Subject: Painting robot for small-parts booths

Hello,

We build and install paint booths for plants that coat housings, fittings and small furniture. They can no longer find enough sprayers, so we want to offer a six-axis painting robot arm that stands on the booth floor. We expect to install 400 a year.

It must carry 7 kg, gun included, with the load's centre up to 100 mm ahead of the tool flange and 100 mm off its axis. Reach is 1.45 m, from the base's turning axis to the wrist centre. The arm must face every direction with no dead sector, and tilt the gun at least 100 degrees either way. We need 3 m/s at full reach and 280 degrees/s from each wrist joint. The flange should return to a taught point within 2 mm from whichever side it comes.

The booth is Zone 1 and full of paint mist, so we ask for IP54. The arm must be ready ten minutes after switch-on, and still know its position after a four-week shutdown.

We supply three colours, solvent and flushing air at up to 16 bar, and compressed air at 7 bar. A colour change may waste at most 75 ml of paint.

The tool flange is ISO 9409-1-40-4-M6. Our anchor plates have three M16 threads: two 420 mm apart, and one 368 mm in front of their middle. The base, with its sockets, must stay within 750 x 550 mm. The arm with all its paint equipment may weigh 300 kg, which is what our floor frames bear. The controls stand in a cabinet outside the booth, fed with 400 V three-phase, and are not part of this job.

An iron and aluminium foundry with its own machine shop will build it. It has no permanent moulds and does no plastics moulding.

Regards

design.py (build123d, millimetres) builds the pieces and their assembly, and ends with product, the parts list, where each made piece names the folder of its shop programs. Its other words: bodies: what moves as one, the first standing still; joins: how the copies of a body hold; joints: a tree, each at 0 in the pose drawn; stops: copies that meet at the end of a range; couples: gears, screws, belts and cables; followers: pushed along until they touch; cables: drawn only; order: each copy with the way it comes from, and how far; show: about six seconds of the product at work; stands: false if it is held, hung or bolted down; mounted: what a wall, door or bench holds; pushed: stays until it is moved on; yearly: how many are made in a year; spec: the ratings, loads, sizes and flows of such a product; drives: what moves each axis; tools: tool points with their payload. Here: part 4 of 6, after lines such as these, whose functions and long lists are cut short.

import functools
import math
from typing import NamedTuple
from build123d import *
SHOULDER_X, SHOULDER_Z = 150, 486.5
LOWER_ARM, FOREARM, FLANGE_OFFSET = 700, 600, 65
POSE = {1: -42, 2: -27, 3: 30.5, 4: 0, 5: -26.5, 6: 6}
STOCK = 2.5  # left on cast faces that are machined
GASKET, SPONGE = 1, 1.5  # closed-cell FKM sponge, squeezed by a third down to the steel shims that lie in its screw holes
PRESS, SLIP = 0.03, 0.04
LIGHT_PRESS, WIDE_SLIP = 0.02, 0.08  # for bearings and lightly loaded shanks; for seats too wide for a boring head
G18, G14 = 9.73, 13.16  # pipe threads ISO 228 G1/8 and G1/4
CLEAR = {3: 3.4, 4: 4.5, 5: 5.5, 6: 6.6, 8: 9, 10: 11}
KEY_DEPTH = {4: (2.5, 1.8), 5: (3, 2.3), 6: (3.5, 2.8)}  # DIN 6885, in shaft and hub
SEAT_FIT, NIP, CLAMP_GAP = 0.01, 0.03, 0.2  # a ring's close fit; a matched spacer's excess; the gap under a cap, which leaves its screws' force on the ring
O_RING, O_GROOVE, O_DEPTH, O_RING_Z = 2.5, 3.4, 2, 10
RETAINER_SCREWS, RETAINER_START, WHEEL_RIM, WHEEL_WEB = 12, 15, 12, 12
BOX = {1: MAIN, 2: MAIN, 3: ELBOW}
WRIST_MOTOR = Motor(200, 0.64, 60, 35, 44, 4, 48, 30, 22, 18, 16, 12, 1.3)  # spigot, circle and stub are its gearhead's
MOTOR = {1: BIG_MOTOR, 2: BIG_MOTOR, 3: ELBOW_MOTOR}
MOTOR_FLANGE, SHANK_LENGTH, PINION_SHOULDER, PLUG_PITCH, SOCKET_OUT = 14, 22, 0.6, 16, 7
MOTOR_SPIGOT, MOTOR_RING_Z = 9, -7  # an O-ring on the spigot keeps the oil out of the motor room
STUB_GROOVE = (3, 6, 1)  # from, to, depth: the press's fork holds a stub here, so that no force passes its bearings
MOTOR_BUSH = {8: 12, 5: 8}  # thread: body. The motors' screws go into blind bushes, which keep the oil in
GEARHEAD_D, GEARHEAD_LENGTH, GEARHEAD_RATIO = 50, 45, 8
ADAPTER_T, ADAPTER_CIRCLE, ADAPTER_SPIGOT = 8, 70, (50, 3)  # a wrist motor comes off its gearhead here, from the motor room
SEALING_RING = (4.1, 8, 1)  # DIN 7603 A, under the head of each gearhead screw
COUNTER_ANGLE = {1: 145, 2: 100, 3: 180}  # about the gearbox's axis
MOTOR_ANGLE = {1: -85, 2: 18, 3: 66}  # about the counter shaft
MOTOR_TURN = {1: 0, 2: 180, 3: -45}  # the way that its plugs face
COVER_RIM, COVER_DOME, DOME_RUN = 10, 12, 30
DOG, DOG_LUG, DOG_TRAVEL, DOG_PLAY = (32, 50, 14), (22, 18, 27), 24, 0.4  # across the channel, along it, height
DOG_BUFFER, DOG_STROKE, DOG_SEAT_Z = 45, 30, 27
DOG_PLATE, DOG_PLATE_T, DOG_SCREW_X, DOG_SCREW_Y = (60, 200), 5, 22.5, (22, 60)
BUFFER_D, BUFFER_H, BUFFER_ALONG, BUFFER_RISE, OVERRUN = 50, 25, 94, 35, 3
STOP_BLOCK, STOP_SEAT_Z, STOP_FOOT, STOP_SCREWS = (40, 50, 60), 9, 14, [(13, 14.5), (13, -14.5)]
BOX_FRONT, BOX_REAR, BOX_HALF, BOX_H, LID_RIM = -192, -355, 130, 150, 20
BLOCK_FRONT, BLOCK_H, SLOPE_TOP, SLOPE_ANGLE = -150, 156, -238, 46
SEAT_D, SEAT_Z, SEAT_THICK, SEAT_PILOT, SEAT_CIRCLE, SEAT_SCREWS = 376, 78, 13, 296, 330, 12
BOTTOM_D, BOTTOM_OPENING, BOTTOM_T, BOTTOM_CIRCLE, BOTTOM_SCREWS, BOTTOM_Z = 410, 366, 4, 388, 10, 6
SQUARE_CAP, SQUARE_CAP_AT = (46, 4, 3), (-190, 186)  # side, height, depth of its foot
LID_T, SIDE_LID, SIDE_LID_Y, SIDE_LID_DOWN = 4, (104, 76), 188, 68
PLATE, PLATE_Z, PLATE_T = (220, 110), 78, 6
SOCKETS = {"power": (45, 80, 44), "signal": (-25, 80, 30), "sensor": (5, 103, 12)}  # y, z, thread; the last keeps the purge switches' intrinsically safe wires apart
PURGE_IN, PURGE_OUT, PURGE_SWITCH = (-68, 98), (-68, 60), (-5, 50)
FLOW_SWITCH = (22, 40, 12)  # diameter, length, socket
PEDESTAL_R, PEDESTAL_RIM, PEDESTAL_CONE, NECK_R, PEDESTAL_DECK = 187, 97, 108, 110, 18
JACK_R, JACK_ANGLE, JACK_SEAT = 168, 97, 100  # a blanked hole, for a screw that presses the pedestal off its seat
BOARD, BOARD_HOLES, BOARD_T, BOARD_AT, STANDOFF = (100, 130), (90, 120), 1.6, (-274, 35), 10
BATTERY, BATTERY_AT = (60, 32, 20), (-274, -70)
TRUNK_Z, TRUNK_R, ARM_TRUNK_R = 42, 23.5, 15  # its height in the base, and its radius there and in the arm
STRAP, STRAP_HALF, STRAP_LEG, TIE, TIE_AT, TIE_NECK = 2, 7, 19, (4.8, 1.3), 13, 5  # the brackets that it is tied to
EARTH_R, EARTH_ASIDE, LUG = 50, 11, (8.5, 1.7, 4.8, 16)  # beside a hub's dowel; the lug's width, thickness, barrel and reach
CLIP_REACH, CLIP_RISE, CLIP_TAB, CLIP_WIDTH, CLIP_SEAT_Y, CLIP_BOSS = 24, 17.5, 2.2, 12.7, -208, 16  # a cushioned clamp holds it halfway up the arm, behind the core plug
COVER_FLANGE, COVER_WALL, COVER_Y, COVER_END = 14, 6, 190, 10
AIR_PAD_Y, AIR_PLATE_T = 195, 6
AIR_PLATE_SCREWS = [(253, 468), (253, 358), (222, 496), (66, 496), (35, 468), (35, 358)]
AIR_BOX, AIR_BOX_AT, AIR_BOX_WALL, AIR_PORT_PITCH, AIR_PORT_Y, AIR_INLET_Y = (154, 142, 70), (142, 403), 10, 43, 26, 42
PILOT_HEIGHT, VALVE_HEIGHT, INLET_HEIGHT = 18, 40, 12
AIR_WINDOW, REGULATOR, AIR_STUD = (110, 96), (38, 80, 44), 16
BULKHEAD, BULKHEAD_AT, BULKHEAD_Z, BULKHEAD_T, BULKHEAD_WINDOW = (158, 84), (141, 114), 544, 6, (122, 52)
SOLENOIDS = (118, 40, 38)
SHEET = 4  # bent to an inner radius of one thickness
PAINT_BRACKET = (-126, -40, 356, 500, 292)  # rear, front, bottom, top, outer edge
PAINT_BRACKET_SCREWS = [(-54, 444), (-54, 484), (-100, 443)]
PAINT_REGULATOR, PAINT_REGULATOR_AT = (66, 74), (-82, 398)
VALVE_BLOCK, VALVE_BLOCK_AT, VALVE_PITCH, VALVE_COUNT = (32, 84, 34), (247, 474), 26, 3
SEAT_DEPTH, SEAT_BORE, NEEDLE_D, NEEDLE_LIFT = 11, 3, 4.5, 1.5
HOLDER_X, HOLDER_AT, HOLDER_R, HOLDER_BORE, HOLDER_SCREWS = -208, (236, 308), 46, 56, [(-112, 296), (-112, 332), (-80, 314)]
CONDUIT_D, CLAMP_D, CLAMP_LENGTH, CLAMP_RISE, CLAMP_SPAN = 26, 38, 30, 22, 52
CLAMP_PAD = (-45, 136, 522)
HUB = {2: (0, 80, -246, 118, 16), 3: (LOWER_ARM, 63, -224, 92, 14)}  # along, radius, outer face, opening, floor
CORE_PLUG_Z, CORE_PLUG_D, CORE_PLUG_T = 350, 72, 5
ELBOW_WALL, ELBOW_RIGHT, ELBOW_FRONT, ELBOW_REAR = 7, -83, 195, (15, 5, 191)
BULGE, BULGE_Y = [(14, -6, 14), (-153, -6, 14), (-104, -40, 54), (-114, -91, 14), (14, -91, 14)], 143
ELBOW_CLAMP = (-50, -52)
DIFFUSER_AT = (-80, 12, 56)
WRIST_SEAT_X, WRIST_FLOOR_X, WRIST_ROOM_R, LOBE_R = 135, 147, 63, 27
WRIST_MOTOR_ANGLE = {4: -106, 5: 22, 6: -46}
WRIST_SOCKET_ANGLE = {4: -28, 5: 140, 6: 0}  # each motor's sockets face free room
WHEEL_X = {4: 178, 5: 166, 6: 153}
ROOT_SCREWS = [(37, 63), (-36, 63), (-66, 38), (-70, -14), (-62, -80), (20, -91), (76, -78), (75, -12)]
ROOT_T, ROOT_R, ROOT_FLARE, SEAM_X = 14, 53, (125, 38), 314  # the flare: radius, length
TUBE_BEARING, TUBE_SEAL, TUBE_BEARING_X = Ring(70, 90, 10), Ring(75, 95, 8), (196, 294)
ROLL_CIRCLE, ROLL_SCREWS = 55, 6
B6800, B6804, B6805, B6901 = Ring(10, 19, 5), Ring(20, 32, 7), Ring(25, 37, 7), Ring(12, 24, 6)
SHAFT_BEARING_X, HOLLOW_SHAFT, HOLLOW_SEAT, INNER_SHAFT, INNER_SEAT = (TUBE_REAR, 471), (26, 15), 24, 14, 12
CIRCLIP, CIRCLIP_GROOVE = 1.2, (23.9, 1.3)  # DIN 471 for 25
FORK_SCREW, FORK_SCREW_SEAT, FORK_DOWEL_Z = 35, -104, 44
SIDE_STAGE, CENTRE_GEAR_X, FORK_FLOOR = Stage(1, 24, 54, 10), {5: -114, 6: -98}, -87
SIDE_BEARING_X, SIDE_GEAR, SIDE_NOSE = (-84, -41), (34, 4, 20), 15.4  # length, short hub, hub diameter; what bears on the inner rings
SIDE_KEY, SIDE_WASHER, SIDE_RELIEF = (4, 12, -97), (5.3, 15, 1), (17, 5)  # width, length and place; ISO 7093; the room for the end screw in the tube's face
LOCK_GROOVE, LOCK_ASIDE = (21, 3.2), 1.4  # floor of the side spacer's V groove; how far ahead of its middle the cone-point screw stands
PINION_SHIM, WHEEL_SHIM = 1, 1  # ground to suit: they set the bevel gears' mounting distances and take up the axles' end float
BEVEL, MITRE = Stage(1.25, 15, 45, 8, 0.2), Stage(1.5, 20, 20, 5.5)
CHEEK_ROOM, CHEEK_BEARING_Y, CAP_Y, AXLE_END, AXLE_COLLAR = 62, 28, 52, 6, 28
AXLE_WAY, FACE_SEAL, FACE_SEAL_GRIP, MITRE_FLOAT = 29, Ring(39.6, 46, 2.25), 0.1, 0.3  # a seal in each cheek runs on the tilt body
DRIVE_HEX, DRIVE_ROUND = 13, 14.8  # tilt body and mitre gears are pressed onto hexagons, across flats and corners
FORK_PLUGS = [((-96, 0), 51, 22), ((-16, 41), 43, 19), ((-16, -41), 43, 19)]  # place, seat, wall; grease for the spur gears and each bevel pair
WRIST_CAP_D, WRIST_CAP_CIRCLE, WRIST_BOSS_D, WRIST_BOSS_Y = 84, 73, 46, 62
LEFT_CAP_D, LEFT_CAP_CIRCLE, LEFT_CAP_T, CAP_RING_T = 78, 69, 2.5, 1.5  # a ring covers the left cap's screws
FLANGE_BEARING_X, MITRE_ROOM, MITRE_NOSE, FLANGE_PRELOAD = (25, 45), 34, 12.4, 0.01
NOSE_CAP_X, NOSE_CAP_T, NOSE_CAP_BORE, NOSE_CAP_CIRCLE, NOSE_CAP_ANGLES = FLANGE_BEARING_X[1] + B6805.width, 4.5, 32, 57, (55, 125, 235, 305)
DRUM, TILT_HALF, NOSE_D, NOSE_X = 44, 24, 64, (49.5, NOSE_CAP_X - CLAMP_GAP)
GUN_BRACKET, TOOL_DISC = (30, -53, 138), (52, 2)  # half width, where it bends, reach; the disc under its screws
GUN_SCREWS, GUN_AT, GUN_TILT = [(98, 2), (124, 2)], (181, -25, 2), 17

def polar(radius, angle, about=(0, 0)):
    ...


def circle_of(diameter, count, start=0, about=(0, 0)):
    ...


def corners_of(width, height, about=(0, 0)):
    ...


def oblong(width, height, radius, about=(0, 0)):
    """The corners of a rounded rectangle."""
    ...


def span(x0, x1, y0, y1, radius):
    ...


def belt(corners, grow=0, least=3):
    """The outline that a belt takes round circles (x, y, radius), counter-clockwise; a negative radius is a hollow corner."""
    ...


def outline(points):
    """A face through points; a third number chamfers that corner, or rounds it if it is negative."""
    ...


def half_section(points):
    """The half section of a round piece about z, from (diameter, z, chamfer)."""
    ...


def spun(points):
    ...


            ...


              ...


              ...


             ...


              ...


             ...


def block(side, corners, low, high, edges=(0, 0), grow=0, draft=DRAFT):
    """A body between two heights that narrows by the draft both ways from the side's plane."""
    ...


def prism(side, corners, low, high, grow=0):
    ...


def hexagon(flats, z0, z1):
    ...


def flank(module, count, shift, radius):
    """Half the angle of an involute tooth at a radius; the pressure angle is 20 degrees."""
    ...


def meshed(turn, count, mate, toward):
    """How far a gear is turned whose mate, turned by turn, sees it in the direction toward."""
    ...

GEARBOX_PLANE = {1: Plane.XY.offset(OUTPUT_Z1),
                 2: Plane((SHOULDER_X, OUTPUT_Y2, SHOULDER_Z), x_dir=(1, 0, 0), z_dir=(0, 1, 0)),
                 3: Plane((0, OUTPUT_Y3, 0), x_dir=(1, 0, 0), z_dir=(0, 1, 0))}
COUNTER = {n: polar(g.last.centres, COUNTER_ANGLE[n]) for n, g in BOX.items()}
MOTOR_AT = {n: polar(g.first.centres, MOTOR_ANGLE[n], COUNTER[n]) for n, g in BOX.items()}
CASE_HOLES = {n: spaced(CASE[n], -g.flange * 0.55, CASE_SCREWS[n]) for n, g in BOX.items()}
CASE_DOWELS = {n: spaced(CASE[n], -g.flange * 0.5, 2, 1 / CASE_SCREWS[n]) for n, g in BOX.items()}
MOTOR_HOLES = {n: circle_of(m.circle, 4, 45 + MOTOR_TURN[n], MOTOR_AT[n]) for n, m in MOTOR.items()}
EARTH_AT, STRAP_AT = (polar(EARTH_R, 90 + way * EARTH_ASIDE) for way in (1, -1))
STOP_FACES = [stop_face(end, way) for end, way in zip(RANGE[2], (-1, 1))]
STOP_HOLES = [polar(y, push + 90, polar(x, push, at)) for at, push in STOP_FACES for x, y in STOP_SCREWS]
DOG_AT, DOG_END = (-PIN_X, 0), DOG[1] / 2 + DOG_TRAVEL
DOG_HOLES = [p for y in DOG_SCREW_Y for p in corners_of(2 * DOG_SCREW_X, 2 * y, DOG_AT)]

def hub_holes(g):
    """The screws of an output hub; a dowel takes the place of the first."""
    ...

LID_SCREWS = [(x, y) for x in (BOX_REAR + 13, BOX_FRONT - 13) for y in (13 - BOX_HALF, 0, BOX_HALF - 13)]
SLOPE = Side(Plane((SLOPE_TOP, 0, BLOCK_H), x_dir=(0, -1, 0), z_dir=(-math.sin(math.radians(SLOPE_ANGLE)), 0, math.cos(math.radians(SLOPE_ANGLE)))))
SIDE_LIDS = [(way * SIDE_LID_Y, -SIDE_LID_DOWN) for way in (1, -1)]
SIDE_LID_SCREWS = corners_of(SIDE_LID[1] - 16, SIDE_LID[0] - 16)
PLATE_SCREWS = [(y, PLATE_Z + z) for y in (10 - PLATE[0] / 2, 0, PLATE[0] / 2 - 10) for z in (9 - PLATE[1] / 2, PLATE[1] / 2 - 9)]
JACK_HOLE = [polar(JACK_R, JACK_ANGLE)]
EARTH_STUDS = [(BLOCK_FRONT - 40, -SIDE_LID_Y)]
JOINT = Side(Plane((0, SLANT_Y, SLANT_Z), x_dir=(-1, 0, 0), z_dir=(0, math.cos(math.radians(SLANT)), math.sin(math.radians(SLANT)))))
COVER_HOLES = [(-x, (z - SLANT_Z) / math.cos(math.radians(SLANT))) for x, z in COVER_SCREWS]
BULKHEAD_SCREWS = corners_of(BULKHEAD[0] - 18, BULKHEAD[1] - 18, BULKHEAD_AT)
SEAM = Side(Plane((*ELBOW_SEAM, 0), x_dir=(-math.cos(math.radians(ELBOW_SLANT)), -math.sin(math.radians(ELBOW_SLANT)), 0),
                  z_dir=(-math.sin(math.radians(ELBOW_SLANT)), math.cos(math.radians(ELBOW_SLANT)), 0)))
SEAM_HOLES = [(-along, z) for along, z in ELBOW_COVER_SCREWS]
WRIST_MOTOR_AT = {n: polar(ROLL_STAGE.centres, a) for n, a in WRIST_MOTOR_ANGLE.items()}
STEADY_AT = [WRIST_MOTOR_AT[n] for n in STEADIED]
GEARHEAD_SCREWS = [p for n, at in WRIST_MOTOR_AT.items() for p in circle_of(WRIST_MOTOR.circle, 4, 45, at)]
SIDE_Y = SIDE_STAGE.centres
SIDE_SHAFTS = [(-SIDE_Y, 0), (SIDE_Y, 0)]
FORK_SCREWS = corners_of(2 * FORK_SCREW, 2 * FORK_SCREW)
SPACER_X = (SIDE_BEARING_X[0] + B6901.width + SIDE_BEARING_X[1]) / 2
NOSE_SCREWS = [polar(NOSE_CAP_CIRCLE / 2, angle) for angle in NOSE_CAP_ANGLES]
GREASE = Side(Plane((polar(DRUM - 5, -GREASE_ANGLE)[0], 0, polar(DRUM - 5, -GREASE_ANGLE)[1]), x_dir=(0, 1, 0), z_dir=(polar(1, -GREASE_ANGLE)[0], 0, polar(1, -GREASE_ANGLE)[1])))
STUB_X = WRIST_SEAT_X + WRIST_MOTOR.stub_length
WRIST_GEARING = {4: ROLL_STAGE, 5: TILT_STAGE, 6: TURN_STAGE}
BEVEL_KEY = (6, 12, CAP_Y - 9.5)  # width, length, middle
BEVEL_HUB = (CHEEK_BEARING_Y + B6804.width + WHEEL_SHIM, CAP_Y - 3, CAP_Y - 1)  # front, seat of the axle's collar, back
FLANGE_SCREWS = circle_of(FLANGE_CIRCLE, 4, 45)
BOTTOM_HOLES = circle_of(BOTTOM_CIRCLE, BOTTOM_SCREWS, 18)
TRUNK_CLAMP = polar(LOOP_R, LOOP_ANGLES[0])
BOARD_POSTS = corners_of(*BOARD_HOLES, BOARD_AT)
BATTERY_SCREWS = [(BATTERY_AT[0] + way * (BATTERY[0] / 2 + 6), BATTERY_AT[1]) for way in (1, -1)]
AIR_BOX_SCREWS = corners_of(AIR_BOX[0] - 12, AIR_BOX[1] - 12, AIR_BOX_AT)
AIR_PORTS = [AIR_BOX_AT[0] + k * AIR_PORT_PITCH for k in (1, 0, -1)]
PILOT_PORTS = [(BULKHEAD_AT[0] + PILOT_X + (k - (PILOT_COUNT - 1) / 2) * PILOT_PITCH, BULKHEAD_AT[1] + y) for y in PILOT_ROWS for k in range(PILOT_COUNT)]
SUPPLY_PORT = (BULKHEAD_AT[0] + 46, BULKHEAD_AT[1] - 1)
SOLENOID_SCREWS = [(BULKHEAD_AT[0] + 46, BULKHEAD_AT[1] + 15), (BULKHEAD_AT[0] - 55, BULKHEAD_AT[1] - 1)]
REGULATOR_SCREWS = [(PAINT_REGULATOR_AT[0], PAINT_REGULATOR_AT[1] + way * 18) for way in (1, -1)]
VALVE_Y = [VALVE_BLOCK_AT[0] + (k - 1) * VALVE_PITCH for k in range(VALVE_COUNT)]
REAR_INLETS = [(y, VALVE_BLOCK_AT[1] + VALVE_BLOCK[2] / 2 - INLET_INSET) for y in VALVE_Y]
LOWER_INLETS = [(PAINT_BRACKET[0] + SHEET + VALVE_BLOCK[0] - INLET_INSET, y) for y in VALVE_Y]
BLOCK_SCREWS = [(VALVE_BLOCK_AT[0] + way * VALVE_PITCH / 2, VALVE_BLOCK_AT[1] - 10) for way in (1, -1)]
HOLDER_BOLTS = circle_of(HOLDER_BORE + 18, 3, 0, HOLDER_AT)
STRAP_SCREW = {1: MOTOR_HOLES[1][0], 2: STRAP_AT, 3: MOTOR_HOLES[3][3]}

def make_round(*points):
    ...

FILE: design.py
def make_face_seal():
    """Its two lips, open to the outside, bear on z = 0 and on the floor of its seat."""
    inside, outside, height = FACE_SEAL
    return make_round((inside, 0.3), (outside - 1, -FACE_SEAL_GRIP), (outside - 1, 0.6), (inside + 2, 0.8), (inside + 2, height - 0.6), (outside, height - 0.6), (outside, height), (inside, height))


@functools.cache
def make_cord_ring(inside, cord):
    with BuildPart() as ring:
        Torus((inside + cord) / 2, cord / 2)
    return ring.part


def make_o_ring(shaft):
    return make_cord_ring(shaft - 2 * O_DEPTH, O_RING)


@functools.cache
def make_key(width, length):
    """It lies along z, on its keyway's floor at x = 0."""
    with BuildPart() as key:
        with BuildSketch(Plane.YZ):
            SlotOverall(length, width, rotation=90)
        extrude(amount=width)
    return key.part


@functools.cache
def make_circlip():
    with BuildPart() as clip:
        with BuildSketch():
            with Locations((0, 0.6)):
                Circle(CIRCLIP_GROOVE[0] / 2 + 2.4)
            with Locations((0, -14)):
                Rectangle(12, 4.4)
                Rectangle(4.2, 8, mode=Mode.SUBTRACT)
            Circle(CIRCLIP_GROOVE[0] / 2, mode=Mode.SUBTRACT)
        extrude(amount=CIRCLIP)
    return clip.part


def motor_section(m):
    return outline([(*p, m.frame / 4 + 4) for p in corners_of(m.frame, m.frame)])


def square_flange(m, low, thickness):
    extrude(Plane.XY.offset(low) * outline([(*p, m.frame * 0.09) for p in corners_of(m.frame, m.frame)]), thickness, dir=(0, 0, 1))


def sealed_spigot(m):
    """The half section of a spigot with an O-ring's groove, from its end to the flange at z = 0."""
    groove, low, high = m.spigot - 2 * O_DEPTH, MOTOR_RING_Z, MOTOR_RING_Z + O_GROOVE
    return [(m.spigot, -MOTOR_SPIGOT, 0.8), (m.spigot, low), (groove, low), (groove, high), (m.spigot, high), (m.spigot, 0)]


@functools.cache
def make_motor_stator(m):
    """Its flange lies on z = 0; the plugs for power and resolver stand on the side of +x."""
    with BuildPart() as stator:
        extrude(motor_section(m), m.stator, dir=(0, 0, 1))
        square_flange(m, 0, MOTOR_FLANGE)
        (d, height), geared = ADAPTER_SPIGOT, m is WRIST_MOTOR
        spigot = [(d, -height, 0.5), (d, 0)] if geared else sealed_spigot(m)
        revolve(half_section([(0, spigot[0][1]), *spigot, (0, 0)]), Axis.Z)
        with Locations(*circle_of(ADAPTER_CIRCLE if geared else m.circle, 4, 45)):
            Cylinder(CLEAR[m.screw] / 2, 2 * MOTOR_FLANGE + 2, mode=Mode.SUBTRACT)
        core = m.frame * 0.48 + 1
        revolve(half_section([(0, -MOTOR_SPIGOT - 1), (m.stub + 0.1, -MOTOR_SPIGOT - 1), (m.stub + 0.1, 14), (core, 14), (core, m.stator - 6), (12.1, m.stator - 6), (12.1, m.stator), (0, m.stator)]), Axis.Z, mode=Mode.SUBTRACT)
    return stator.part


def stub_end(m):
    """A shaft end that is bored for a pinion's shank."""
    end, (low, high, deep) = -m.stub_length, STUB_GROOVE
    floor, groove = end + SHANK_LENGTH + 2, m.stub - 2 * deep
    return [(0, floor), (m.shank, floor), (m.shank, end, 0.5), (m.stub, end, 0.5), (m.stub, end + low), (groove, end + low), (groove, end + high), (m.stub, end + high)]


@functools.cache
def make_motor_rotor(m):
    end, core = m.stator + m.brake + m.resolver - 6, m.frame * 0.48
    nose = [(0, -10), (8, -10), (8, 0), (m.stub, 0)] if m is WRIST_MOTOR else stub_end(m)
    return make_round(*nose, (m.stub, 14.5), (core, 14.5), (core, m.stator - 6.5), (12, m.stator - 6.5), (12, end), (0, end))


@functools.cache
def make_motor_brake(m):
    with BuildPart() as brake:
        extrude(Plane.XY.offset(m.stator) * motor_section(m), m.brake, dir=(0, 0, 1))
        Cylinder(6.05, 3 * (m.stator + m.brake), mode=Mode.SUBTRACT)
    return brake.part


@functools.cache
def make_motor_resolver(m):
    low, d = m.stator + m.brake, m.frame * 0.76
    with BuildPart() as resolver:
        revolve(half_section([(12.1, low), (d, low), (d, low + m.resolver, -3), (0, low + m.resolver), (0, low + m.resolver - 5), (12.1, low + m.resolver - 5)]), Axis.Z)
        for way, plug in ((1, 13), (-1, 10)):
            add(front(0).spot(way * PLUG_PITCH / 2, low + m.resolver / 2 - 1) * spun([(0, 10), (plug, 10), (plug, d / 2 + SOCKET_OUT, 1), (0, d / 2 + SOCKET_OUT)]))
    return resolver.part


@functools.cache
def make_gearhead():
    """The motor's shaft plugs into its sun gear."""
    m, (recess, deep), adapter = WRIST_MOTOR, ADAPTER_SPIGOT, GEARHEAD_LENGTH - ADAPTER_T
    with BuildPart() as case:
        revolve(half_section([(0, -MOTOR_SPIGOT), *sealed_spigot(m), (GEARHEAD_D, 0, 0.5), (GEARHEAD_D, adapter), (0, adapter)]), Axis.Z)
        square_flange(m, adapter, ADAPTER_T)
        revolve(half_section([(0, -MOTOR_SPIGOT), (m.stub + 0.1, -MOTOR_SPIGOT), (m.stub + 0.1, 14), (40.4, 14), (40.4, GEARHEAD_LENGTH - 5), (20, GEARHEAD_LENGTH - 5), (20, GEARHEAD_LENGTH - deep),
                              (recess + SLIP, GEARHEAD_LENGTH - deep), (recess + SLIP, GEARHEAD_LENGTH), (0, GEARHEAD_LENGTH)]), Axis.Z, mode=Mode.SUBTRACT)
        add([Solid.make_cylinder(m.screw / 2, 10, Plane((*p, z))) for circle, z in ((m.circle, 0), (ADAPTER_CIRCLE, adapter)) for p in circle_of(circle, 4, 45)], mode=Mode.SUBTRACT)
    return case.part


def make_gearhead_output():
    return make_round(*stub_end(WRIST_MOTOR), (WRIST_MOTOR.stub, 14.2), (40, 14.2), (40, GEARHEAD_LENGTH - 5.2),
                      (8.4, GEARHEAD_LENGTH - 5.2), (8.4, GEARHEAD_LENGTH - 11), (0, GEARHEAD_LENGTH - 11))


def bevel_cone(stage, count, mate, shift):
    """The outline of a straight bevel gear's teeth from toe to heel, and their gaps; the apex is the origin, the back lies toward +z."""
    cone, reach = math.atan2(count, mate), stage.module * math.hypot(count, mate) / 2
    virtual, toe = count / math.cos(cone), reach - stage.width
    tip, root = stage.module * (1 + shift), -stage.module * (1.25 - shift)

    def place(rise, distance=reach):
        """Diameter and height of a point that lies rise above the pitch cone at the heel."""
        return 2 * (reach * math.sin(cone) + rise * math.cos(cone)) * distance / reach, (reach * math.cos(cone) - rise * math.sin(cone)) * distance / reach

    def half_gap(rise):
        return 180 / count - flank(stage.module, virtual, shift, stage.module * virtual / 2 + rise) / math.cos(cone)

    rays = [(*polar(place(rise)[0] / 2, 180 / count + way * half_gap(rise)), place(rise)[1]) for way in (-1, 1) for rise in (root, root / 3, tip / 3, tip + 0.4)[::way]]
    near, far = ([Vector(ray) * (distance / Vector(ray).dot(Vector(*polar(math.sin(cone), 180 / count), math.cos(cone)))) for ray in rays] for distance in (toe - 0.3, reach + 0.3))
    walls = [[near[k - 1], near[k], far[k], far[k - 1]] for k in range(len(rays))]
    gap = Solid(Shell([Face(Wire.make_polygon(corners)) for corners in (near, far, *walls)]))
    return [place(root - 0.6, toe), place(tip, toe), place(tip), place(root - 0.6)], [Rot(0, 0, 360 * k / count) * gap for k in range(count)]


SIDE_GEAR_X, SIDE_END = SIDE_BEARING_X[0] - SIDE_GEAR[0] / 2, SIDE_GEAR[0] - SIDE_BEARING_X[0]
SIDE_SHOULDER, SIDE_THREAD = -SIDE_BEARING_X[1] - B6901.width - PINION_SHIM, (SIDE_END - 0.5, SIDE_END - 11)


@functools.cache
def make_bevel_pinion():
    cone, gaps = bevel_cone(BEVEL, BEVEL.pinion, BEVEL.wheel, BEVEL.shift)
    (end, floor), (width, length, x) = SIDE_THREAD, SIDE_KEY
    with BuildPart() as pinion:
        revolve(half_section([(0, cone[0][1]), *cone, (14, cone[-1][1]), (14, SIDE_SHOULDER), (B6901.bore, SIDE_SHOULDER), (B6901.bore, end, 0.6), (5, end), (5, floor), (0, floor)]), Axis.Z)
        add(in_keyway(B6901.bore, width, -x) * make_key(width, length), mode=Mode.SUBTRACT)
        add(gaps, mode=Mode.SUBTRACT)
    return pinion.part


def bevel_wheel(section, gaps, seat):
    with BuildPart() as wheel:
        revolve(half_section(section), Axis.Z)
        add(seat, mode=Mode.SUBTRACT)
        add(gaps, mode=Mode.SUBTRACT)
    return wheel.part


@functools.cache
def make_bevel_wheel():
    cone, gaps = bevel_cone(BEVEL, BEVEL.wheel, BEVEL.pinion, -BEVEL.shift)
    (nose, seat, back), d, key, recess = (y - SIDE_Y for y in BEVEL_HUB), B6804.bore - LIGHT_PRESS, BEVEL_KEY[0], AXLE_COLLAR + 0.4
    way = Solid.make_box(B6804.bore / 2 + KEY_DEPTH[key][1], key, 60, Plane((0, -key / 2, -30)))
    return bevel_wheel([(d, nose), (d + 3.6, nose), (d + 3.6, nose + 1), (31, nose + 1, 0.5), (31, cone[0][1]), *cone, (cone[-1][0], back), (recess, back), (recess, seat), (d, seat, 0.5)], gaps, way)


@functools.cache
def make_mitre_gear():
    cone, gaps = bevel_cone(MITRE, MITRE.wheel, MITRE.pinion, 0)
    step = TILT_HALF - B6805.width
    hub = B6805.bore + SEAT_FIT
    return bevel_wheel([(0, MITRE_NOSE), (cone[0][0], MITRE_NOSE), *cone[1:], (cone[-1][0], step), (hub, step), (hub, TILT_HALF, 0.5), (0, TILT_HALF)], gaps, hexagon(DRIVE_HEX, 0, TILT_HALF))


@functools.cache
def make_fitting(thread, length, flats, body, height, tube):
    """A straight push-in fitting, plug or valve: thread, hexagon and round body."""
    with BuildPart() as fitting:
        revolve(half_section([(0, -length), (thread, -length, 0.5), (thread, 0), (body, 0), (body, height, 0.8), (0, height)]), Axis.Z)
        add(hexagon(flats, 0, 0.35 * flats))
        if tube:
            way = min(tube - 1.5, thread / 2)
            revolve(half_section([(0, -length), (way, -length), (way, 2), (tube, 2), (tube, height), (0, height)]), Axis.Z, mode=Mode.SUBTRACT)
    return fitting.part


PISTON_D, PISTON_Z = 14, (12.5, 18)  # of a colour valve


@functools.cache
def make_colour_valve():
    """Its own spring shuts it, and pilot air at its top lifts the needle."""
    (low, high), guide = PISTON_Z, NEEDLE_D + SLIP
    with BuildPart() as valve:
        add(make_fitting(G18, 6, 21, 19, VALVE_HEIGHT, 0))
        revolve(half_section([(0, -6), (guide, -6), (guide, low - 0.5), (PISTON_D + 0.1, low - 0.5), (PISTON_D + 0.1, high + NEEDLE_LIFT), (0, high + NEEDLE_LIFT)]), Axis.Z, mode=Mode.SUBTRACT)
        add(Solid.make_cylinder(2, 12, Plane.XY.offset(VALVE_HEIGHT - 12)), mode=Mode.SUBTRACT)
    return valve.part


def make_valve_needle():
    low, high = PISTON_Z
    return make_round((0, -SEAT_DEPTH), (NEEDLE_D, -SEAT_DEPTH), (NEEDLE_D, low), (PISTON_D, low), (PISTON_D, high), (0, high))


@functools.cache
def make_elbow_fitting(thread, length, flats, height, reach, tube):
    """The tube goes in from +x."""
    with BuildPart() as fitting:
        add(make_fitting(thread, length, flats, flats - 2, height + flats / 2, 0))
        add(front(0).spot(0, height) * spun([(0, 0), (flats - 3, 0), (flats - 3, reach, 0.8), (0, reach)]))
        add(front(0).spot(0, height) * spun([(0, 0), (tube, 0), (tube, reach), (0, reach)]), mode=Mode.SUBTRACT)
        add(spun([(0, -length), (tube - 2, -length), (tube - 2, height + 2), (0, height + 2)]), mode=Mode.SUBTRACT)
    return fitting.part


@functools.cache
def make_square_cap():
    side, height, foot = SQUARE_CAP
    with BuildPart() as cap:
        add(block(top(0), oblong(side, side, 6), 0, height, (0, 2), draft=0))
        add(prism(under(0), oblong(side - 6, side - 6, 6), 0, foot - 0.5, LIGHT_PRESS))
    return cap.part


def make_plug(head=3):
    """Screw plug DIN 908 G1/8; a breather has a taller head."""
    with BuildPart() as plug:
        revolve(half_section([(0, -8), (G18, -8, 0.6), (G18, 0), (14, 0), (14, head, 0.4), (0, head)]), Axis.Z)
        add(hexagon(5, head - 5, head), mode=Mode.SUBTRACT)
    return plug.part


@functools.cache
def make_dog_buffer():
    """It lies along y, and is bonded to the end of its channel."""
    with BuildPart() as buffer:
        add(prism(under(0), oblong(DOG[0], DOG_BUFFER, 7), 0, DOG[2] - 1))
    return buffer.part


def make_buffer():
    return make_round((0, -10), (8, -10, 0.6), (8, 0), (BUFFER_D, 0), (BUFFER_D, BUFFER_H, -3), (0, BUFFER_H))


def make_flow_switch():
    """It screws onto the purge valve's stub, and all the air that leaves passes through it."""
    d, length, socket = FLOW_SWITCH
    return make_round((G14, 0), (d, 0, 0.5), (d, length, 1), (8, length), (8, socket), (G14, socket))


def make_socket(thread):
    return make_round((0, -16), (thread, -16, 1), (thread, 0), (thread + 11, 0), (thread + 11, 24, 1.5), (thread, 24), (thread, 8), (0, 8))


@functools.cache
def make_lock_nut(thread):
    with BuildPart() as nut:
        add(hexagon(thread + 6, 0, 5))
        Cylinder(thread / 2, 20, mode=Mode.SUBTRACT)
    return nut.part


@functools.cache
def make_standoff():
    with BuildPart() as post:
        add(hexagon(5.5, 0, STANDOFF))
        revolve(half_section([(0, -LID_T), (3, -LID_T, 0.3), (3, 0), (0, 0)]), Axis.Z)
        add(Solid.make_cylinder(1.5, 7, Plane.XY.offset(STANDOFF - 7)), mode=Mode.SUBTRACT)
    return post.part


@functools.cache
def make_case(size, holes=(), d=0, depth=0, lugs=0):
    """A bought unit in a plain case that stands on z = 0, with holes from below."""
    with BuildPart() as case:
        with BuildSketch():
            RectangleRounded(*size[:2], 3)
        extrude(amount=size[2])
        if lugs:
            with BuildSketch():
                SlotOverall(size[0] + 22, 10)
            extrude(amount=lugs)
        add([Solid.make_cylinder(d / 2, depth, Plane((*p, 0))) for p in holes], mode=Mode.SUBTRACT)
    return case.part


AIR_REGULATOR_PORTS = [(way, AIR_BOX[2] - AIR_BOX_WALL - 4 - y) for way, y in ((1, AIR_PORT_Y), (-1, AIR_INLET_Y))]  # outlet and inlet: end, height


@functools.cache
def make_air_regulator():
    with BuildPart() as regulator:
        add(make_case(REGULATOR, ((0, 30), (0, -30)), CLEAR[4], REGULATOR[2]))
        add([Solid.make_cylinder(d / 2, 6, Plane((0, way * REGULATOR[1] / 2, z), z_dir=(0, -way, 0))) for (way, z), d in zip(AIR_REGULATOR_PORTS, (6, 8))], mode=Mode.SUBTRACT)
    return regulator.part


def under_bulkhead(places):
    return tuple((x - BULKHEAD_AT[0], BULKHEAD_AT[1] - y) for x, y in places)


@functools.cache
def make_solenoid_bank():
    """Its ports, each with its own face seal, lie under those of the bulkhead plate."""
    with BuildPart() as bank:
        add(make_case(SOLENOIDS, under_bulkhead(SOLENOID_SCREWS), 3, 8))
        add([Solid.make_cylinder(d / 2, 6, Plane((*p, 0))) for places, d in ((PILOT_PORTS, 2.5), ([SUPPLY_PORT], 6)) for p in under_bulkhead(places)], mode=Mode.SUBTRACT)
    return bank.part


def bush_length(axis):
    return BOX[axis].motor_z - BOX[axis].floor_z - MOTOR[axis].screw - 1


def make_motor_bush(axis):
    """Its head lies on z = 0; its mouth stops short of the motor's flange."""
    size, length = MOTOR[axis].screw, bush_length(axis)
    body, head = MOTOR_BUSH[size] + PRESS, MOTOR_BUSH[size] + 2
    return make_round((0, -size), (head, -size, 0.5), (head, 0), (body, 0), (body, length, 0.5), (size, length), (size, -2), (0, -2))


@functools.cache
def make_cable_tie(radius):
    (width, thick), level = TIE, TIE_AT - TIE[0] / 2
    loop = [(0, 0, radius), *((radius + STRAP - 0.3, way * (TIE_NECK - 0.3), 0.43) for way in (-1, 1))]
    with BuildPart() as tie:
        extrude(Plane.XY.offset(level) * Face(belt(loop, thick), [belt(loop)]), width, dir=(0, 0, 1))
        add(prism(top(TIE_AT), oblong(5, 7, 1, (-radius - 3, 0)), -3.5, 3.5))
    return tie.part


@functools.cache
def make_harness_clamp():
    """Its boss stands on z = 0, and the harness runs along x."""
    rise = TRUNK_Z - BOTTOM_Z + GASKET
    with BuildPart() as clamp:
        add(front(0).spot(0, rise) * spun([(2 * TRUNK_R, -8, 1), (2 * TRUNK_R + 6, -8), (2 * TRUNK_R + 6, 8), (2 * TRUNK_R, 8, 1)]))
        add(hexagon(11, 0, rise - TRUNK_R - 1.5))
        add(Solid.make_cylinder(2.5, 10), mode=Mode.SUBTRACT)
    return clamp.part


@functools.cache
def make_harness_clip():
    """Its tab lies on z = 0 under the screw, and the harness runs along y."""
    with BuildPart() as clip:
        add(prism(right(0), [(-CLIP_REACH, CLIP_RISE, CLIP_RISE)], -CLIP_WIDTH / 2 - 1, CLIP_WIDTH / 2 + 1))
        add(prism(top(0), span(-CLIP_REACH - 5, CLIP_WIDTH / 2, -CLIP_WIDTH / 2, CLIP_WIDTH / 2, 5), 0, CLIP_TAB))
        add(prism(right(0), [(-CLIP_REACH, CLIP_RISE, ARM_TRUNK_R)], -CLIP_WIDTH, CLIP_WIDTH), mode=Mode.SUBTRACT)
        Cylinder(2.6, 2 * CLIP_TAB + 1, mode=Mode.SUBTRACT)
    return clip.part


@functools.cache
def make_earth_lug():
    """The wire goes in from +x."""
    width, thick, barrel, reach = LUG
    with BuildPart() as lug:
        extrude(Face(belt([(0, 0, width / 2), (reach - 7, 0, barrel / 2)]), [belt([(0, 0, 2.65)])]), thick, dir=(0, 0, 1))
        add(front(reach).spot(0, barrel / 2 + 0.2) * spun([(0, -8), (barrel, -8), (barrel, 0), (3.1, 0), (3.1, -6), (0, -6)]))
    return lug.part


@functools.cache
def make_paint_regulator():
    d, height = PAINT_REGULATOR
    with BuildPart() as regulator:
        revolve(half_section([(0, 0), (d - 4, 0), (d - 4, 16), (d, 16), (d, height - 22), (d - 2, height - 22), (d - 2, height - 20), (d, height - 20), (d, height, 3), (18, height), (18, height + 3), (0, height + 3)]), Axis.Z)
        add([Solid.make_cylinder(2, 10, Plane((0, way * 18, 0))) for way in (1, -1)], mode=Mode.SUBTRACT)
        for side, z in ((right, 58), (left, 58)):
            add(side(0).spot(0, z) * hexagon(13, d / 2 - 4, d / 2 + 10))
    return regulator.part


@functools.cache
def make_conduit_holder():
    with BuildPart() as holder:
        revolve(half_section([(HOLDER_BORE, 0), (2 * HOLDER_R + 8, 0, 2), (2 * HOLDER_R + 12, 14), (2 * HOLDER_R + 12, 34, 3), (HOLDER_BORE, 34, 2)]), Axis.Z)
        add([Solid.make_cylinder(2.5, 14, Plane((*p, 0))) for p in circle_of(HOLDER_BORE + 18, 3)], mode=Mode.SUBTRACT)
    return holder.part


@functools.cache
def make_conduit_clamp():
    """Its foot stands on z = 0, and the conduit runs along x."""
    half = CLAMP_LENGTH / 2
    with BuildPart() as clamp:
        add(prism(top(0), oblong(CLAMP_LENGTH - 10, CLAMP_SPAN + 14, 6), 0, 6))
        add(front(0).spot(0, CLAMP_RISE) * spun([(CONDUIT_D + 0.5, -half), (CLAMP_D - 3, -half, 1), (CLAMP_D - 3, -8), (CLAMP_D, -8), (CLAMP_D, half, 2), (CONDUIT_D + 0.5, half)]))
        with Locations((0, CLAMP_SPAN / 2), (0, -CLAMP_SPAN / 2)):
            Cylinder(CLEAR[5] / 2, 14, mode=Mode.SUBTRACT)
    return clamp.part


GUN = Pos(*GUN_AT) * Rot(0, -GUN_TILT, 0)  # the nozzle, from the tool flange; the gun sprays along its -z
GUN_BLOCK, GUN_THREAD, GUN_STUD, CAP_THREAD = (48, 42, (36, 70)), 24, 10, 12
GUN_BOLTS, GUN_BOLT_SUNK = [(15.5, 53), (-15.5, 53)], 4.5  # they hold the gun on its manifold


@functools.cache
def make_gun_body():
    width, depth, (low, high) = GUN_BLOCK
    with BuildPart() as body:
        extrude(Plane.XY.offset(low) * outline([(*p, 4) for p in corners_of(depth, width)]), high - low, dir=(0, 0, 1))
        add([Solid.make_cylinder(GUN_THREAD / 2, GUN_STUD + 2, Plane.XY.offset(z)) for z in (low, high - GUN_STUD - 2)], mode=Mode.SUBTRACT)
        bolt_hole = spun([(0, 0), (8, 0), (8, -GUN_BOLT_SUNK), (CLEAR[4], -GUN_BOLT_SUNK), (CLEAR[4], -depth), (0, -depth)])
        add([spot * bolt_hole for spot in front(depth / 2).spots(GUN_BOLTS)], mode=Mode.SUBTRACT)
        add(left(width / 2).spot(0, high - 12) * Solid.make_cylinder(4, 3, Plane.XY.offset(-3)), mode=Mode.SUBTRACT)
    return body.part


def make_gun_cylinder():
    high = GUN_BLOCK[2][1]
    return make_round((0, high - GUN_STUD), (GUN_THREAD, high - GUN_STUD), (GUN_THREAD, high), (42, high), (42, high + 10, 2), (35, high + 10), (35, high + 50, -5), (16, high + 54), (0, high + 54))


def make_gun_ring():
    low = GUN_BLOCK[2][0]
    return make_round((30.2, 6), (43, 6, 3), (43, 22), (39, 24), (39, low), (GUN_THREAD, low), (GUN_THREAD, low + GUN_STUD), (0, low + GUN_STUD), (0, 22), (CAP_THREAD, 22), (CAP_THREAD, 12), (30.2, 12))


@functools.cache
def make_air_cap():
    with BuildPart() as cap:
        revolve(half_section([(1.4, 1), (5, 1), (8, 4), (30, 5), (30, 12), (CAP_THREAD, 12), (CAP_THREAD, 20), (1.4, 20)]), Axis.Z)
        add([Pos(way * 10, 0, -4) * spun([(0, 0), (5, 0), (8, 10), (0, 10)]) for way in (1, -1)])
    return cap.part

GUN_PORTS = [(112, -10), (112, -24), (126, -17), (112, -38), (126, -31)]  # paint, atomising air, fan air, trigger, return
GUN_PORT_Z, GUN_NIPPLE = 58, 14


@functools.cache
def make_gun_manifold():
    """Drawn from the tool flange, as it lies on the bracket."""
    face = GUN_BRACKET[1] + SHEET
    joint = [(GUN * Pos(-GUN_BLOCK[1] / 2, 0, z)).position for z in (12, GUN_BLOCK[2][1] - 6)]
    with BuildPart() as manifold:
        extrude(right(face).plane * outline([(88, -8, -6), (142, -8, -4), *((p.X, p.Z) for p in joint), (132, GUN_PORT_Z), (102, GUN_PORT_Z, -3), (102, 30, -6), (88, 22, -6)]), 48, dir=(0, 1, 0))
        add(GUN * make_gun_ring(), mode=Mode.SUBTRACT)
        add([right(face).spot(*p) * Solid.make_cylinder(2.5, 12, Plane.XY.offset(-12)) for p in GUN_SCREWS], mode=Mode.SUBTRACT)
        add([GUN * spot * Solid.make_cylinder(2, 12, Plane.XY.offset(-12)) for spot in front(-GUN_BLOCK[1] / 2).spots(GUN_BOLTS)], mode=Mode.SUBTRACT)
        add(left(face + 48).spot(100, 12) * hexagon(13, 0, 8))
        add([spot * hexagon(9, 0, GUN_NIPPLE) for spot in top(GUN_PORT_Z).spots(GUN_PORTS)])
    return manifold.part



TURRET = Rot(0, 0, -90)
BASE = TURRET * Rot(0, 0, -POSE[1])
ARM = TURRET * Pos(SHOULDER_X, 0, SHOULDER_Z) * Rot(0, POSE[2], 0)
UPPER = ARM * Pos(0, 0, LOWER_ARM) * Rot(0, POSE[3], 0)
ROLL = UPPER * Rot(POSE[4], 0, 0)
WRIST = ROLL * Pos(FOREARM, 0, 0)
TILT = WRIST * Rot(0, POSE[5], 0)
SPINDLE = TILT * Rot(POSE[6], 0, 0)
FLANGE = SPINDLE * Pos(FLANGE_OFFSET, 0, 0)
ALONG = front(0).spot()
GEARBOX = {n: link * Location(GEARBOX_PLANE[n]) for n, link in ((1, TURRET), (2, TURRET), (3, UPPER))}
MAINS, WRIST_AXES = (1, 2), (4, 5, 6)

# Every gear is turned so that its teeth lie in its mate's gaps.
WHEEL_TURN = {1: -POSE[1], 2: POSE[2], 3: -POSE[3]}
COUNTER_TURN = {n: meshed(WHEEL_TURN[n], g.last.wheel, g.last.pinion, COUNTER_ANGLE[n]) for n, g in BOX.items()}
PINION_TURN = {n: meshed(COUNTER_TURN[n], g.first.wheel, g.first.pinion, MOTOR_ANGLE[n]) for n, g in BOX.items()}
CROSS_TURN = 180 / MITRE.wheel - POSE[6]
SIDE_TURN = {5: meshed(90 - POSE[5], BEVEL.wheel, BEVEL.pinion, 180) - 180, 6: meshed(POSE[5] + CROSS_TURN, BEVEL.wheel, BEVEL.pinion, 180)}
SHAFT_TURN = {4: 0, **{n: meshed(-SIDE_TURN[n], SIDE_STAGE.pinion, SIDE_STAGE.wheel, toward) for n, toward in ((5, 0), (6, 180))}}
PINION_TURN |= {n: meshed(POSE[4] + SHAFT_TURN[n], s.wheel, s.pinion, WRIST_MOTOR_ANGLE[n]) for n, s in WRIST_GEARING.items()}

WHEEL = {n: GEARBOX[n] * Rot(0, 0, WHEEL_TURN[n]) for n in BOX}
COUNTER_SHAFT = {n: GEARBOX[n] * Pos(*COUNTER[n]) * Rot(0, 0, COUNTER_TURN[n]) for n in BOX}
STATOR = {n: GEARBOX[n] * top(BOX[n].motor_z).spot(*MOTOR_AT[n], turn) for n, turn in MOTOR_TURN.items()}
PINION = {n: GEARBOX[n] * top(BOX[n].motor_z - MOTOR[n].stub_length).spot(*MOTOR_AT[n], PINION_TURN[n]) for n in BOX}
GEARHEAD = {n: UPPER * rear(WRIST_SEAT_X).spot(*at) for n, at in WRIST_MOTOR_AT.items()}
STATOR |= {n: GEARHEAD[n] * Pos(0, 0, GEARHEAD_LENGTH) for n in WRIST_AXES}
RESOLVER = {n: STATOR[n] * Rot(0, 0, -WRIST_SOCKET_ANGLE.get(n, 0)) for n in STATOR}
PINION |= {n: UPPER * rear(STUB_X).spot(*at, -PINION_TURN[n]) for n, at in WRIST_MOTOR_AT.items()}
SHAFT = {n: ROLL * ALONG * Rot(0, 0, turn) for n, turn in SHAFT_TURN.items()}
SIDE_SHAFT = {n: WRIST * rear(0).spot(*at, SIDE_TURN[n]) for n, at in zip((5, 6), SIDE_SHAFTS)}
AXLE = {5: TILT * right(0).spot(turn=90), 6: TILT * left(0).spot(turn=CROSS_TURN)}
CHEEK = {5: WRIST * right(0).spot(), 6: WRIST * left(0).spot()}


def on(link, side, places):
    return [link * spot for spot in side.spots(places)]


def up(z):
    return Pos(0, 0, z)


def in_keyway(shaft, width, z):
    return Pos(shaft / 2 - KEY_DEPTH[width][0], 0, z)


def gear_places(axes, side, places):
    """The same places in each of the gearboxes; side is a function of the gearbox, and places are given by its number."""
    return [place for n in axes for place in on(GEARBOX[n], side(BOX[n]), places[n])]


def case_screws(*axes): return gear_places(axes, lambda g: under(g.joint_z - COVER_RIM - 1), CASE_HOLES)
def case_dowels(*axes): return gear_places(axes, lambda g: top(g.joint_z - g.dowel), CASE_DOWELS)
def motor_bushes(*axes): return [place for n in axes for place in on(GEARBOX[n], top(BOX[n].floor_z + MOTOR[n].screw + 0.5), MOTOR_HOLES[n])]
def motor_screws(*axes): return [GEARBOX[n] * Pos(*at, BOX[n].motor_z + MOTOR_FLANGE + STRAP * (at == STRAP_SCREW[n])) for n in axes for at in MOTOR_HOLES[n]]
def bearing_of(at): return math.degrees(math.atan2(at[1], at[0]))
def retainer_screws(*axes): return gear_places(axes, lambda g: top(g.joint_z + g.retainer_t), {n: circle_of(g.retainer_circle, RETAINER_SCREWS, RETAINER_START) for n, g in BOX.items()})
def counter_bearings(*axes, short=0): return [GEARBOX[n] * Pos(*COUNTER[n], z) for n in axes for z in (BOX[n].joint_z - BOX[n].counter_bearing.width, BOX[n].floor_z - short)]
def hub_screws(*axes): return [place for n in axes for place in on(WHEEL[n], under(-(PEDESTAL_DECK if n == 1 else HUB[n][4])), hub_holes(BOX[n])[0])]
def hub_dowels(*axes): return [place for n in axes for place in on(WHEEL[n], top(-BOX[n].dowel), hub_holes(BOX[n])[1])]
def counter_key(n): return COUNTER_SHAFT[n] * in_keyway(BOX[n].counter_seat, BOX[n].key[0], BOX[n].first_z + BOX[n].first.width / 2 + 1)


LID_Z, PLATE_X, BULKHEAD_TOP = BOX_H + GASKET, BOX_REAR + STOCK - GASKET - PLATE_T, BULKHEAD_Z + GASKET + BULKHEAD_T
AIR_BOX_Y = AIR_PAD_Y + GASKET + AIR_PLATE_T
REGULATOR_Y = AIR_BOX_Y + AIR_BOX[2] - AIR_BOX_WALL - 4
VALVE_X = PAINT_BRACKET[0] + SHEET + VALVE_BLOCK[0] / 2
BOARD_PLACE = BASE * under(LID_Z - STANDOFF).spot(*BOARD_AT)
BATTERY_PLACE = BASE * under(LID_Z).spot(*BATTERY_AT)
SOCKET_PLACES = {name: BASE * rear(PLATE_X).spot(y, z) for name, (y, z, _) in SOCKETS.items()}
SWITCH_PLACE = BASE * front(PLATE_X + PLATE_T).spot(*PURGE_SWITCH)
FLOW_SWITCH_PLACE = BASE * front(PLATE_X + PLATE_T).spot(*PURGE_OUT)
DOG_PLACE = GEARBOX[1] * under(DOG_SEAT_Z).spot(*DOG_AT)
STOP_BLOCKS = [GEARBOX[2] * under(STOP_SEAT_Z).spot(*at, -push) for at, push in STOP_FACES]
CLIP_PLACE = ARM * left(CLIP_SEAT_Y).spot(0, CORE_PLUG_Z)
STEADY_BEARINGS = on(UPPER, front(ELBOW_FRONT), STEADY_AT)
DIFFUSER_PLACE = UPPER * rear(DIFFUSER_AT[0]).spot(*DIFFUSER_AT[1:])
SOLENOID_PLACE = TURRET * under(BULKHEAD_Z + GASKET).spot(*BULKHEAD_AT)
SUPPLY_ELBOW = TURRET * top(BULKHEAD_TOP).spot(*SUPPLY_PORT, 180)
PAINT_REGULATOR_PLACE = TURRET * left(COVER_Y + SHEET).spot(*PAINT_REGULATOR_AT)
OUTLET_ELBOW = TURRET * left(VALVE_BLOCK_AT[0] + VALVE_BLOCK[1] / 2).spot(VALVE_X, VALVE_BLOCK_AT[1], 90)
HOLDER_PLACE = TURRET * rear(HOLDER_X).spot(*HOLDER_AT)
CLAMPS = [TURRET * top(CLAMP_PAD[2]).spot(*CLAMP_PAD[:2]), UPPER * left(BULGE_Y).spot(*ELBOW_CLAMP, 180)]
GUN_HOSES = on(FLANGE, top(GUN_PORT_Z + GUN_NIPPLE), GUN_PORTS)
PILOT_FITTINGS = on(TURRET, top(BULKHEAD_TOP), PILOT_PORTS)
AIR_OUTLETS = on(TURRET, top(AIR_BOX_AT[1] + AIR_BOX[1] / 2), [(x, AIR_BOX_Y + AIR_PORT_Y, 208) for x in AIR_PORTS])
AIR_INLETS = on(TURRET, under(AIR_BOX_AT[1] - AIR_BOX[1] / 2), [(x, AIR_BOX_Y + AIR_INLET_Y, 215) for x in AIR_PORTS])
AIR_REGULATORS = on(TURRET, right(REGULATOR_Y), [(x, AIR_BOX_AT[1]) for x in AIR_PORTS])
VALVES = on(TURRET, top(VALVE_BLOCK_AT[1] + VALVE_BLOCK[2] / 2), [(VALVE_X, y) for y in VALVE_Y]) + on(TURRET, front(VALVE_X + VALVE_BLOCK[0] / 2), [(y, VALVE_BLOCK_AT[1]) for y in VALVE_Y])
PAINT_INLETS = on(TURRET, rear(PAINT_BRACKET[0] + SHEET), REAR_INLETS) + on(TURRET, under(VALVE_BLOCK_AT[1] - VALVE_BLOCK[2] / 2), LOWER_INLETS)
SIDE_BEARINGS = [WRIST * front(x).spot(*at) for at in SIDE_SHAFTS for x in SIDE_BEARING_X]
SHAFT_BEARINGS = [ROLL * ALONG * up(x) for x in SHAFT_BEARING_X]
TUBE_BEARINGS = [UPPER * ALONG * up(x) for x in TUBE_BEARING_X]
PILOT_BEARINGS = [UPPER * ALONG * up(WRIST_FLOOR_X - B6800.width), WRIST * ALONG * up(FORK_FLOOR)]
CHEEK_BEARINGS = [cheek * up(CHEEK_BEARING_Y) for cheek in CHEEK.values()]
CAP_BEARINGS = [cheek * up(CAP_Y) for cheek in CHEEK.values()]
FLANGE_BEARINGS = [TILT * ALONG * up(x) for x in FLANGE_BEARING_X]
MITRE_BEARING = TILT * left(TILT_HALF - B6805.width).spot()
LOCK_TIP = SIDE_Y + LOCK_GROOVE[0] / 2 + LOCK_ASIDE + 0.5 - LOCK_GROOVE[1] / 2
HUB_SEAT = {1: -PEDESTAL_DECK, 2: -HUB[2][4]}
STRAPS = {n: GEARBOX[n] * Rot(0, 0, bearing_of(STRAP_SCREW[n])) * under(BOX[n].motor_z + MOTOR_FLANGE + STRAP).spot() for n in (1, 3)}
STRAPS[2] = WHEEL[2] * Rot(0, 0, bearing_of(STRAP_AT)) * up(HUB_SEAT[2] - STRAP)
EARTH_LUGS = [WHEEL[n] * under(z).spot(*EARTH_AT, 180 - bearing_of(EARTH_AT)) for n, z in HUB_SEAT.items()]
SQUEEZED = up((GASKET - SPONGE) / 2)

# Every screw goes in with thread locker; where its hole goes through into a purged room, that is a sealing grade. Hub, retainer and stop block screws are of class 12.9.
SCREWS = {  # standard, thread, length, places
    "Pedestal screw": ("ISO4762", 8, 25, on(BASE, under(SEAT_Z - SEAT_THICK), circle_of(SEAT_CIRCLE, SEAT_SCREWS, 15))),
    "Blanking screw": ("ISO4762", 8, 12, on(BASE, top(JACK_SEAT), JACK_HOLE)),
    "Bottom screw": ("ISO10642", 5, 12, on(BASE, under(BOTTOM_Z - GASKET - BOTTOM_T), BOTTOM_HOLES)),
    "Harness clamp screw": ("ISO10642", 5, 12, on(BASE, under(BOTTOM_Z - GASKET - BOTTOM_T), [TRUNK_CLAMP])),
    "Harness bracket screw": ("ISO4762", 5, 10, on(WHEEL[2], under(HUB_SEAT[2] - STRAP), [STRAP_AT])),
    "Earth lug screw": ("ISO4762", 5, 10, [lug * up(LUG[1]) for lug in EARTH_LUGS]),
    "Harness clip screw": ("ISO4762", 5, 12, [CLIP_PLACE * up(CLIP_TAB)]),
    "Lid screw": ("ISO4762", 5, 12, on(BASE, top(LID_Z + LID_T), LID_SCREWS)),
    "Board screw": ("ISO4762", 3, 6, on(BASE, under(LID_Z - STANDOFF - BOARD_T), BOARD_POSTS)),
    "Battery screw": ("ISO4762", 3, 6, on(BASE, under(LID_Z - 2), BATTERY_SCREWS)),
    "Connector screw": ("ISO4762", 5, 16, on(BASE, rear(PLATE_X), PLATE_SCREWS)),
    "Side lid screw": ("ISO4762", 4, 12, on(BASE, SLOPE.out(GASKET + SHEET), [(x + u, y + v) for x, y in SIDE_LIDS for u, v in SIDE_LID_SCREWS])),
    "Earth screw": ("ISO4762", 6, 12, on(BASE, top(BLOCK_H - 1), EARTH_STUDS)),
    "Main hub screw": ("ISO4762", 10, 35, hub_screws(*MAINS)),
    "Main case screw": ("ISO4762", 8, 25, case_screws(*MAINS)),
    "Main motor screw": ("ISO4762", 8, 25, motor_screws(*MAINS)),
    "Main retainer screw": ("ISO10642", 6, 25, retainer_screws(*MAINS)),
    "Dog plate screw": ("ISO10642", 6, 16, on(GEARBOX[1], under(DOG_SEAT_Z - DOG_PLATE_T), DOG_HOLES)),
    "Stop block screw": ("ISO4762", 10, 30, on(GEARBOX[2], under(STOP_SEAT_Z - STOP_FOOT), STOP_HOLES)),
    "Turret cover screw": ("ISO4762", 8, 25, on(TURRET, JOINT.out(GASKET + 9), COVER_HOLES)),
    "Air plate screw": ("ISO4762", 5, 16, on(TURRET, left(AIR_BOX_Y), AIR_PLATE_SCREWS)),
    "Air box screw": ("ISO10642", 4, 12, on(TURRET, right(AIR_PAD_Y + GASKET), AIR_BOX_SCREWS)),
    "Air regulator screw": ("ISO4762", 4, 50, [place * Pos(0, way * 30, REGULATOR[2]) for place in AIR_REGULATORS for way in (1, -1)]),
    "Bulkhead screw": ("ISO4762", 5, 16, on(TURRET, top(BULKHEAD_TOP), BULKHEAD_SCREWS)),
    "Solenoid screw": ("ISO10642", 3, 12, on(TURRET, top(BULKHEAD_TOP), SOLENOID_SCREWS)),
    "Bracket screw": ("ISO4762", 6, 12, on(TURRET, left(COVER_Y + SHEET), PAINT_BRACKET_SCREWS + HOLDER_SCREWS)),
    "Paint regulator screw": ("ISO10642", 4, 10, on(TURRET, right(COVER_Y), REGULATOR_SCREWS)),
    "Valve block screw": ("ISO4762", 5, 10, on(TURRET, rear(PAINT_BRACKET[0]), BLOCK_SCREWS)),
    "Holder screw": ("ISO4762", 5, 16, on(TURRET, front(HOLDER_X + SHEET), HOLDER_BOLTS)),
    "Clamp screw": ("ISO4762", 5, 16, [place * Pos(0, way * CLAMP_SPAN / 2, 6) for place in CLAMPS for way in (1, -1)]),
    "Elbow hub screw": ("ISO4762", 8, 30, hub_screws(3)),
    "Elbow case screw": ("ISO4762", 6, 20, case_screws(3)),
    "Elbow motor screw": ("ISO4762", 5, 25, motor_screws(3)),
    "Elbow retainer screw": ("ISO10642", 5, 16, retainer_screws(3)),
    "Elbow cover screw": ("ISO4762", 6, 20, on(UPPER, SEAM.out(GASKET + 7), SEAM_HOLES)),
    "Gearhead screw": ("ISO4762", 4, 20, on(UPPER, front(WRIST_FLOOR_X + SEALING_RING[2]), GEARHEAD_SCREWS)),
    "Wrist motor screw": ("ISO4762", 4, 20, [STATOR[n] * Pos(*at, MOTOR_FLANGE) for n in WRIST_AXES for at in circle_of(ADAPTER_CIRCLE, 4, 45)]),
    "Root screw": ("ISO4762", 8, 25, on(UPPER, front(ELBOW_FRONT + ROOT_T - 3), ROOT_SCREWS)),
    "Roll wheel screw": ("ISO4762", 5, 12, on(ROLL, rear(WHEEL_X[4] + 5.5), circle_of(ROLL_CIRCLE, ROLL_SCREWS))),
    "Fork screw": ("ISO4762", 6, 25, on(WRIST, front(FORK_SCREW_SEAT), FORK_SCREWS)),
    "Side shaft lock": ("ISO4027", 4, 6, [cheek * Pos(SPACER_X + LOCK_ASIDE, 0, LOCK_TIP + 6) for cheek in CHEEK.values()]),
    "Side gear screw": ("ISO4762", 5, 10, [shaft * up(SIDE_END + SIDE_WASHER[2]) for shaft in SIDE_SHAFT.values()]),
    "Wrist cap screw": ("ISO10642", 4, 12, on(CHEEK[5], top(CAP_Y + 5), circle_of(WRIST_CAP_CIRCLE, 6, 30))),
    "Left cap screw": ("ISO10642", 3, 10, on(CHEEK[6], top(CAP_Y + 1 + LEFT_CAP_T), circle_of(LEFT_CAP_CIRCLE, 6, 30))),
    "Nose screw": ("ISO4762", 3, 10, on(TILT, front(NOSE_CAP_X + NOSE_CAP_T), NOSE_SCREWS)),
    "Fork grease plug": ("ISO4762", 6, 8, [WRIST * under(-seat).spot(*at) for at, seat, _ in FORK_PLUGS]),
    "Grease plug": ("ISO4762", 6, 8, [TILT * GREASE.spot()]),
    "Mitre screw": ("ISO4762", 6, 12, [SPINDLE * rear(MITRE_NOSE - 1.6).spot()]),
    "Tool screw": ("ISO4762", 6, 12, on(FLANGE, front(SHEET + TOOL_DISC[1]), FLANGE_SCREWS)),
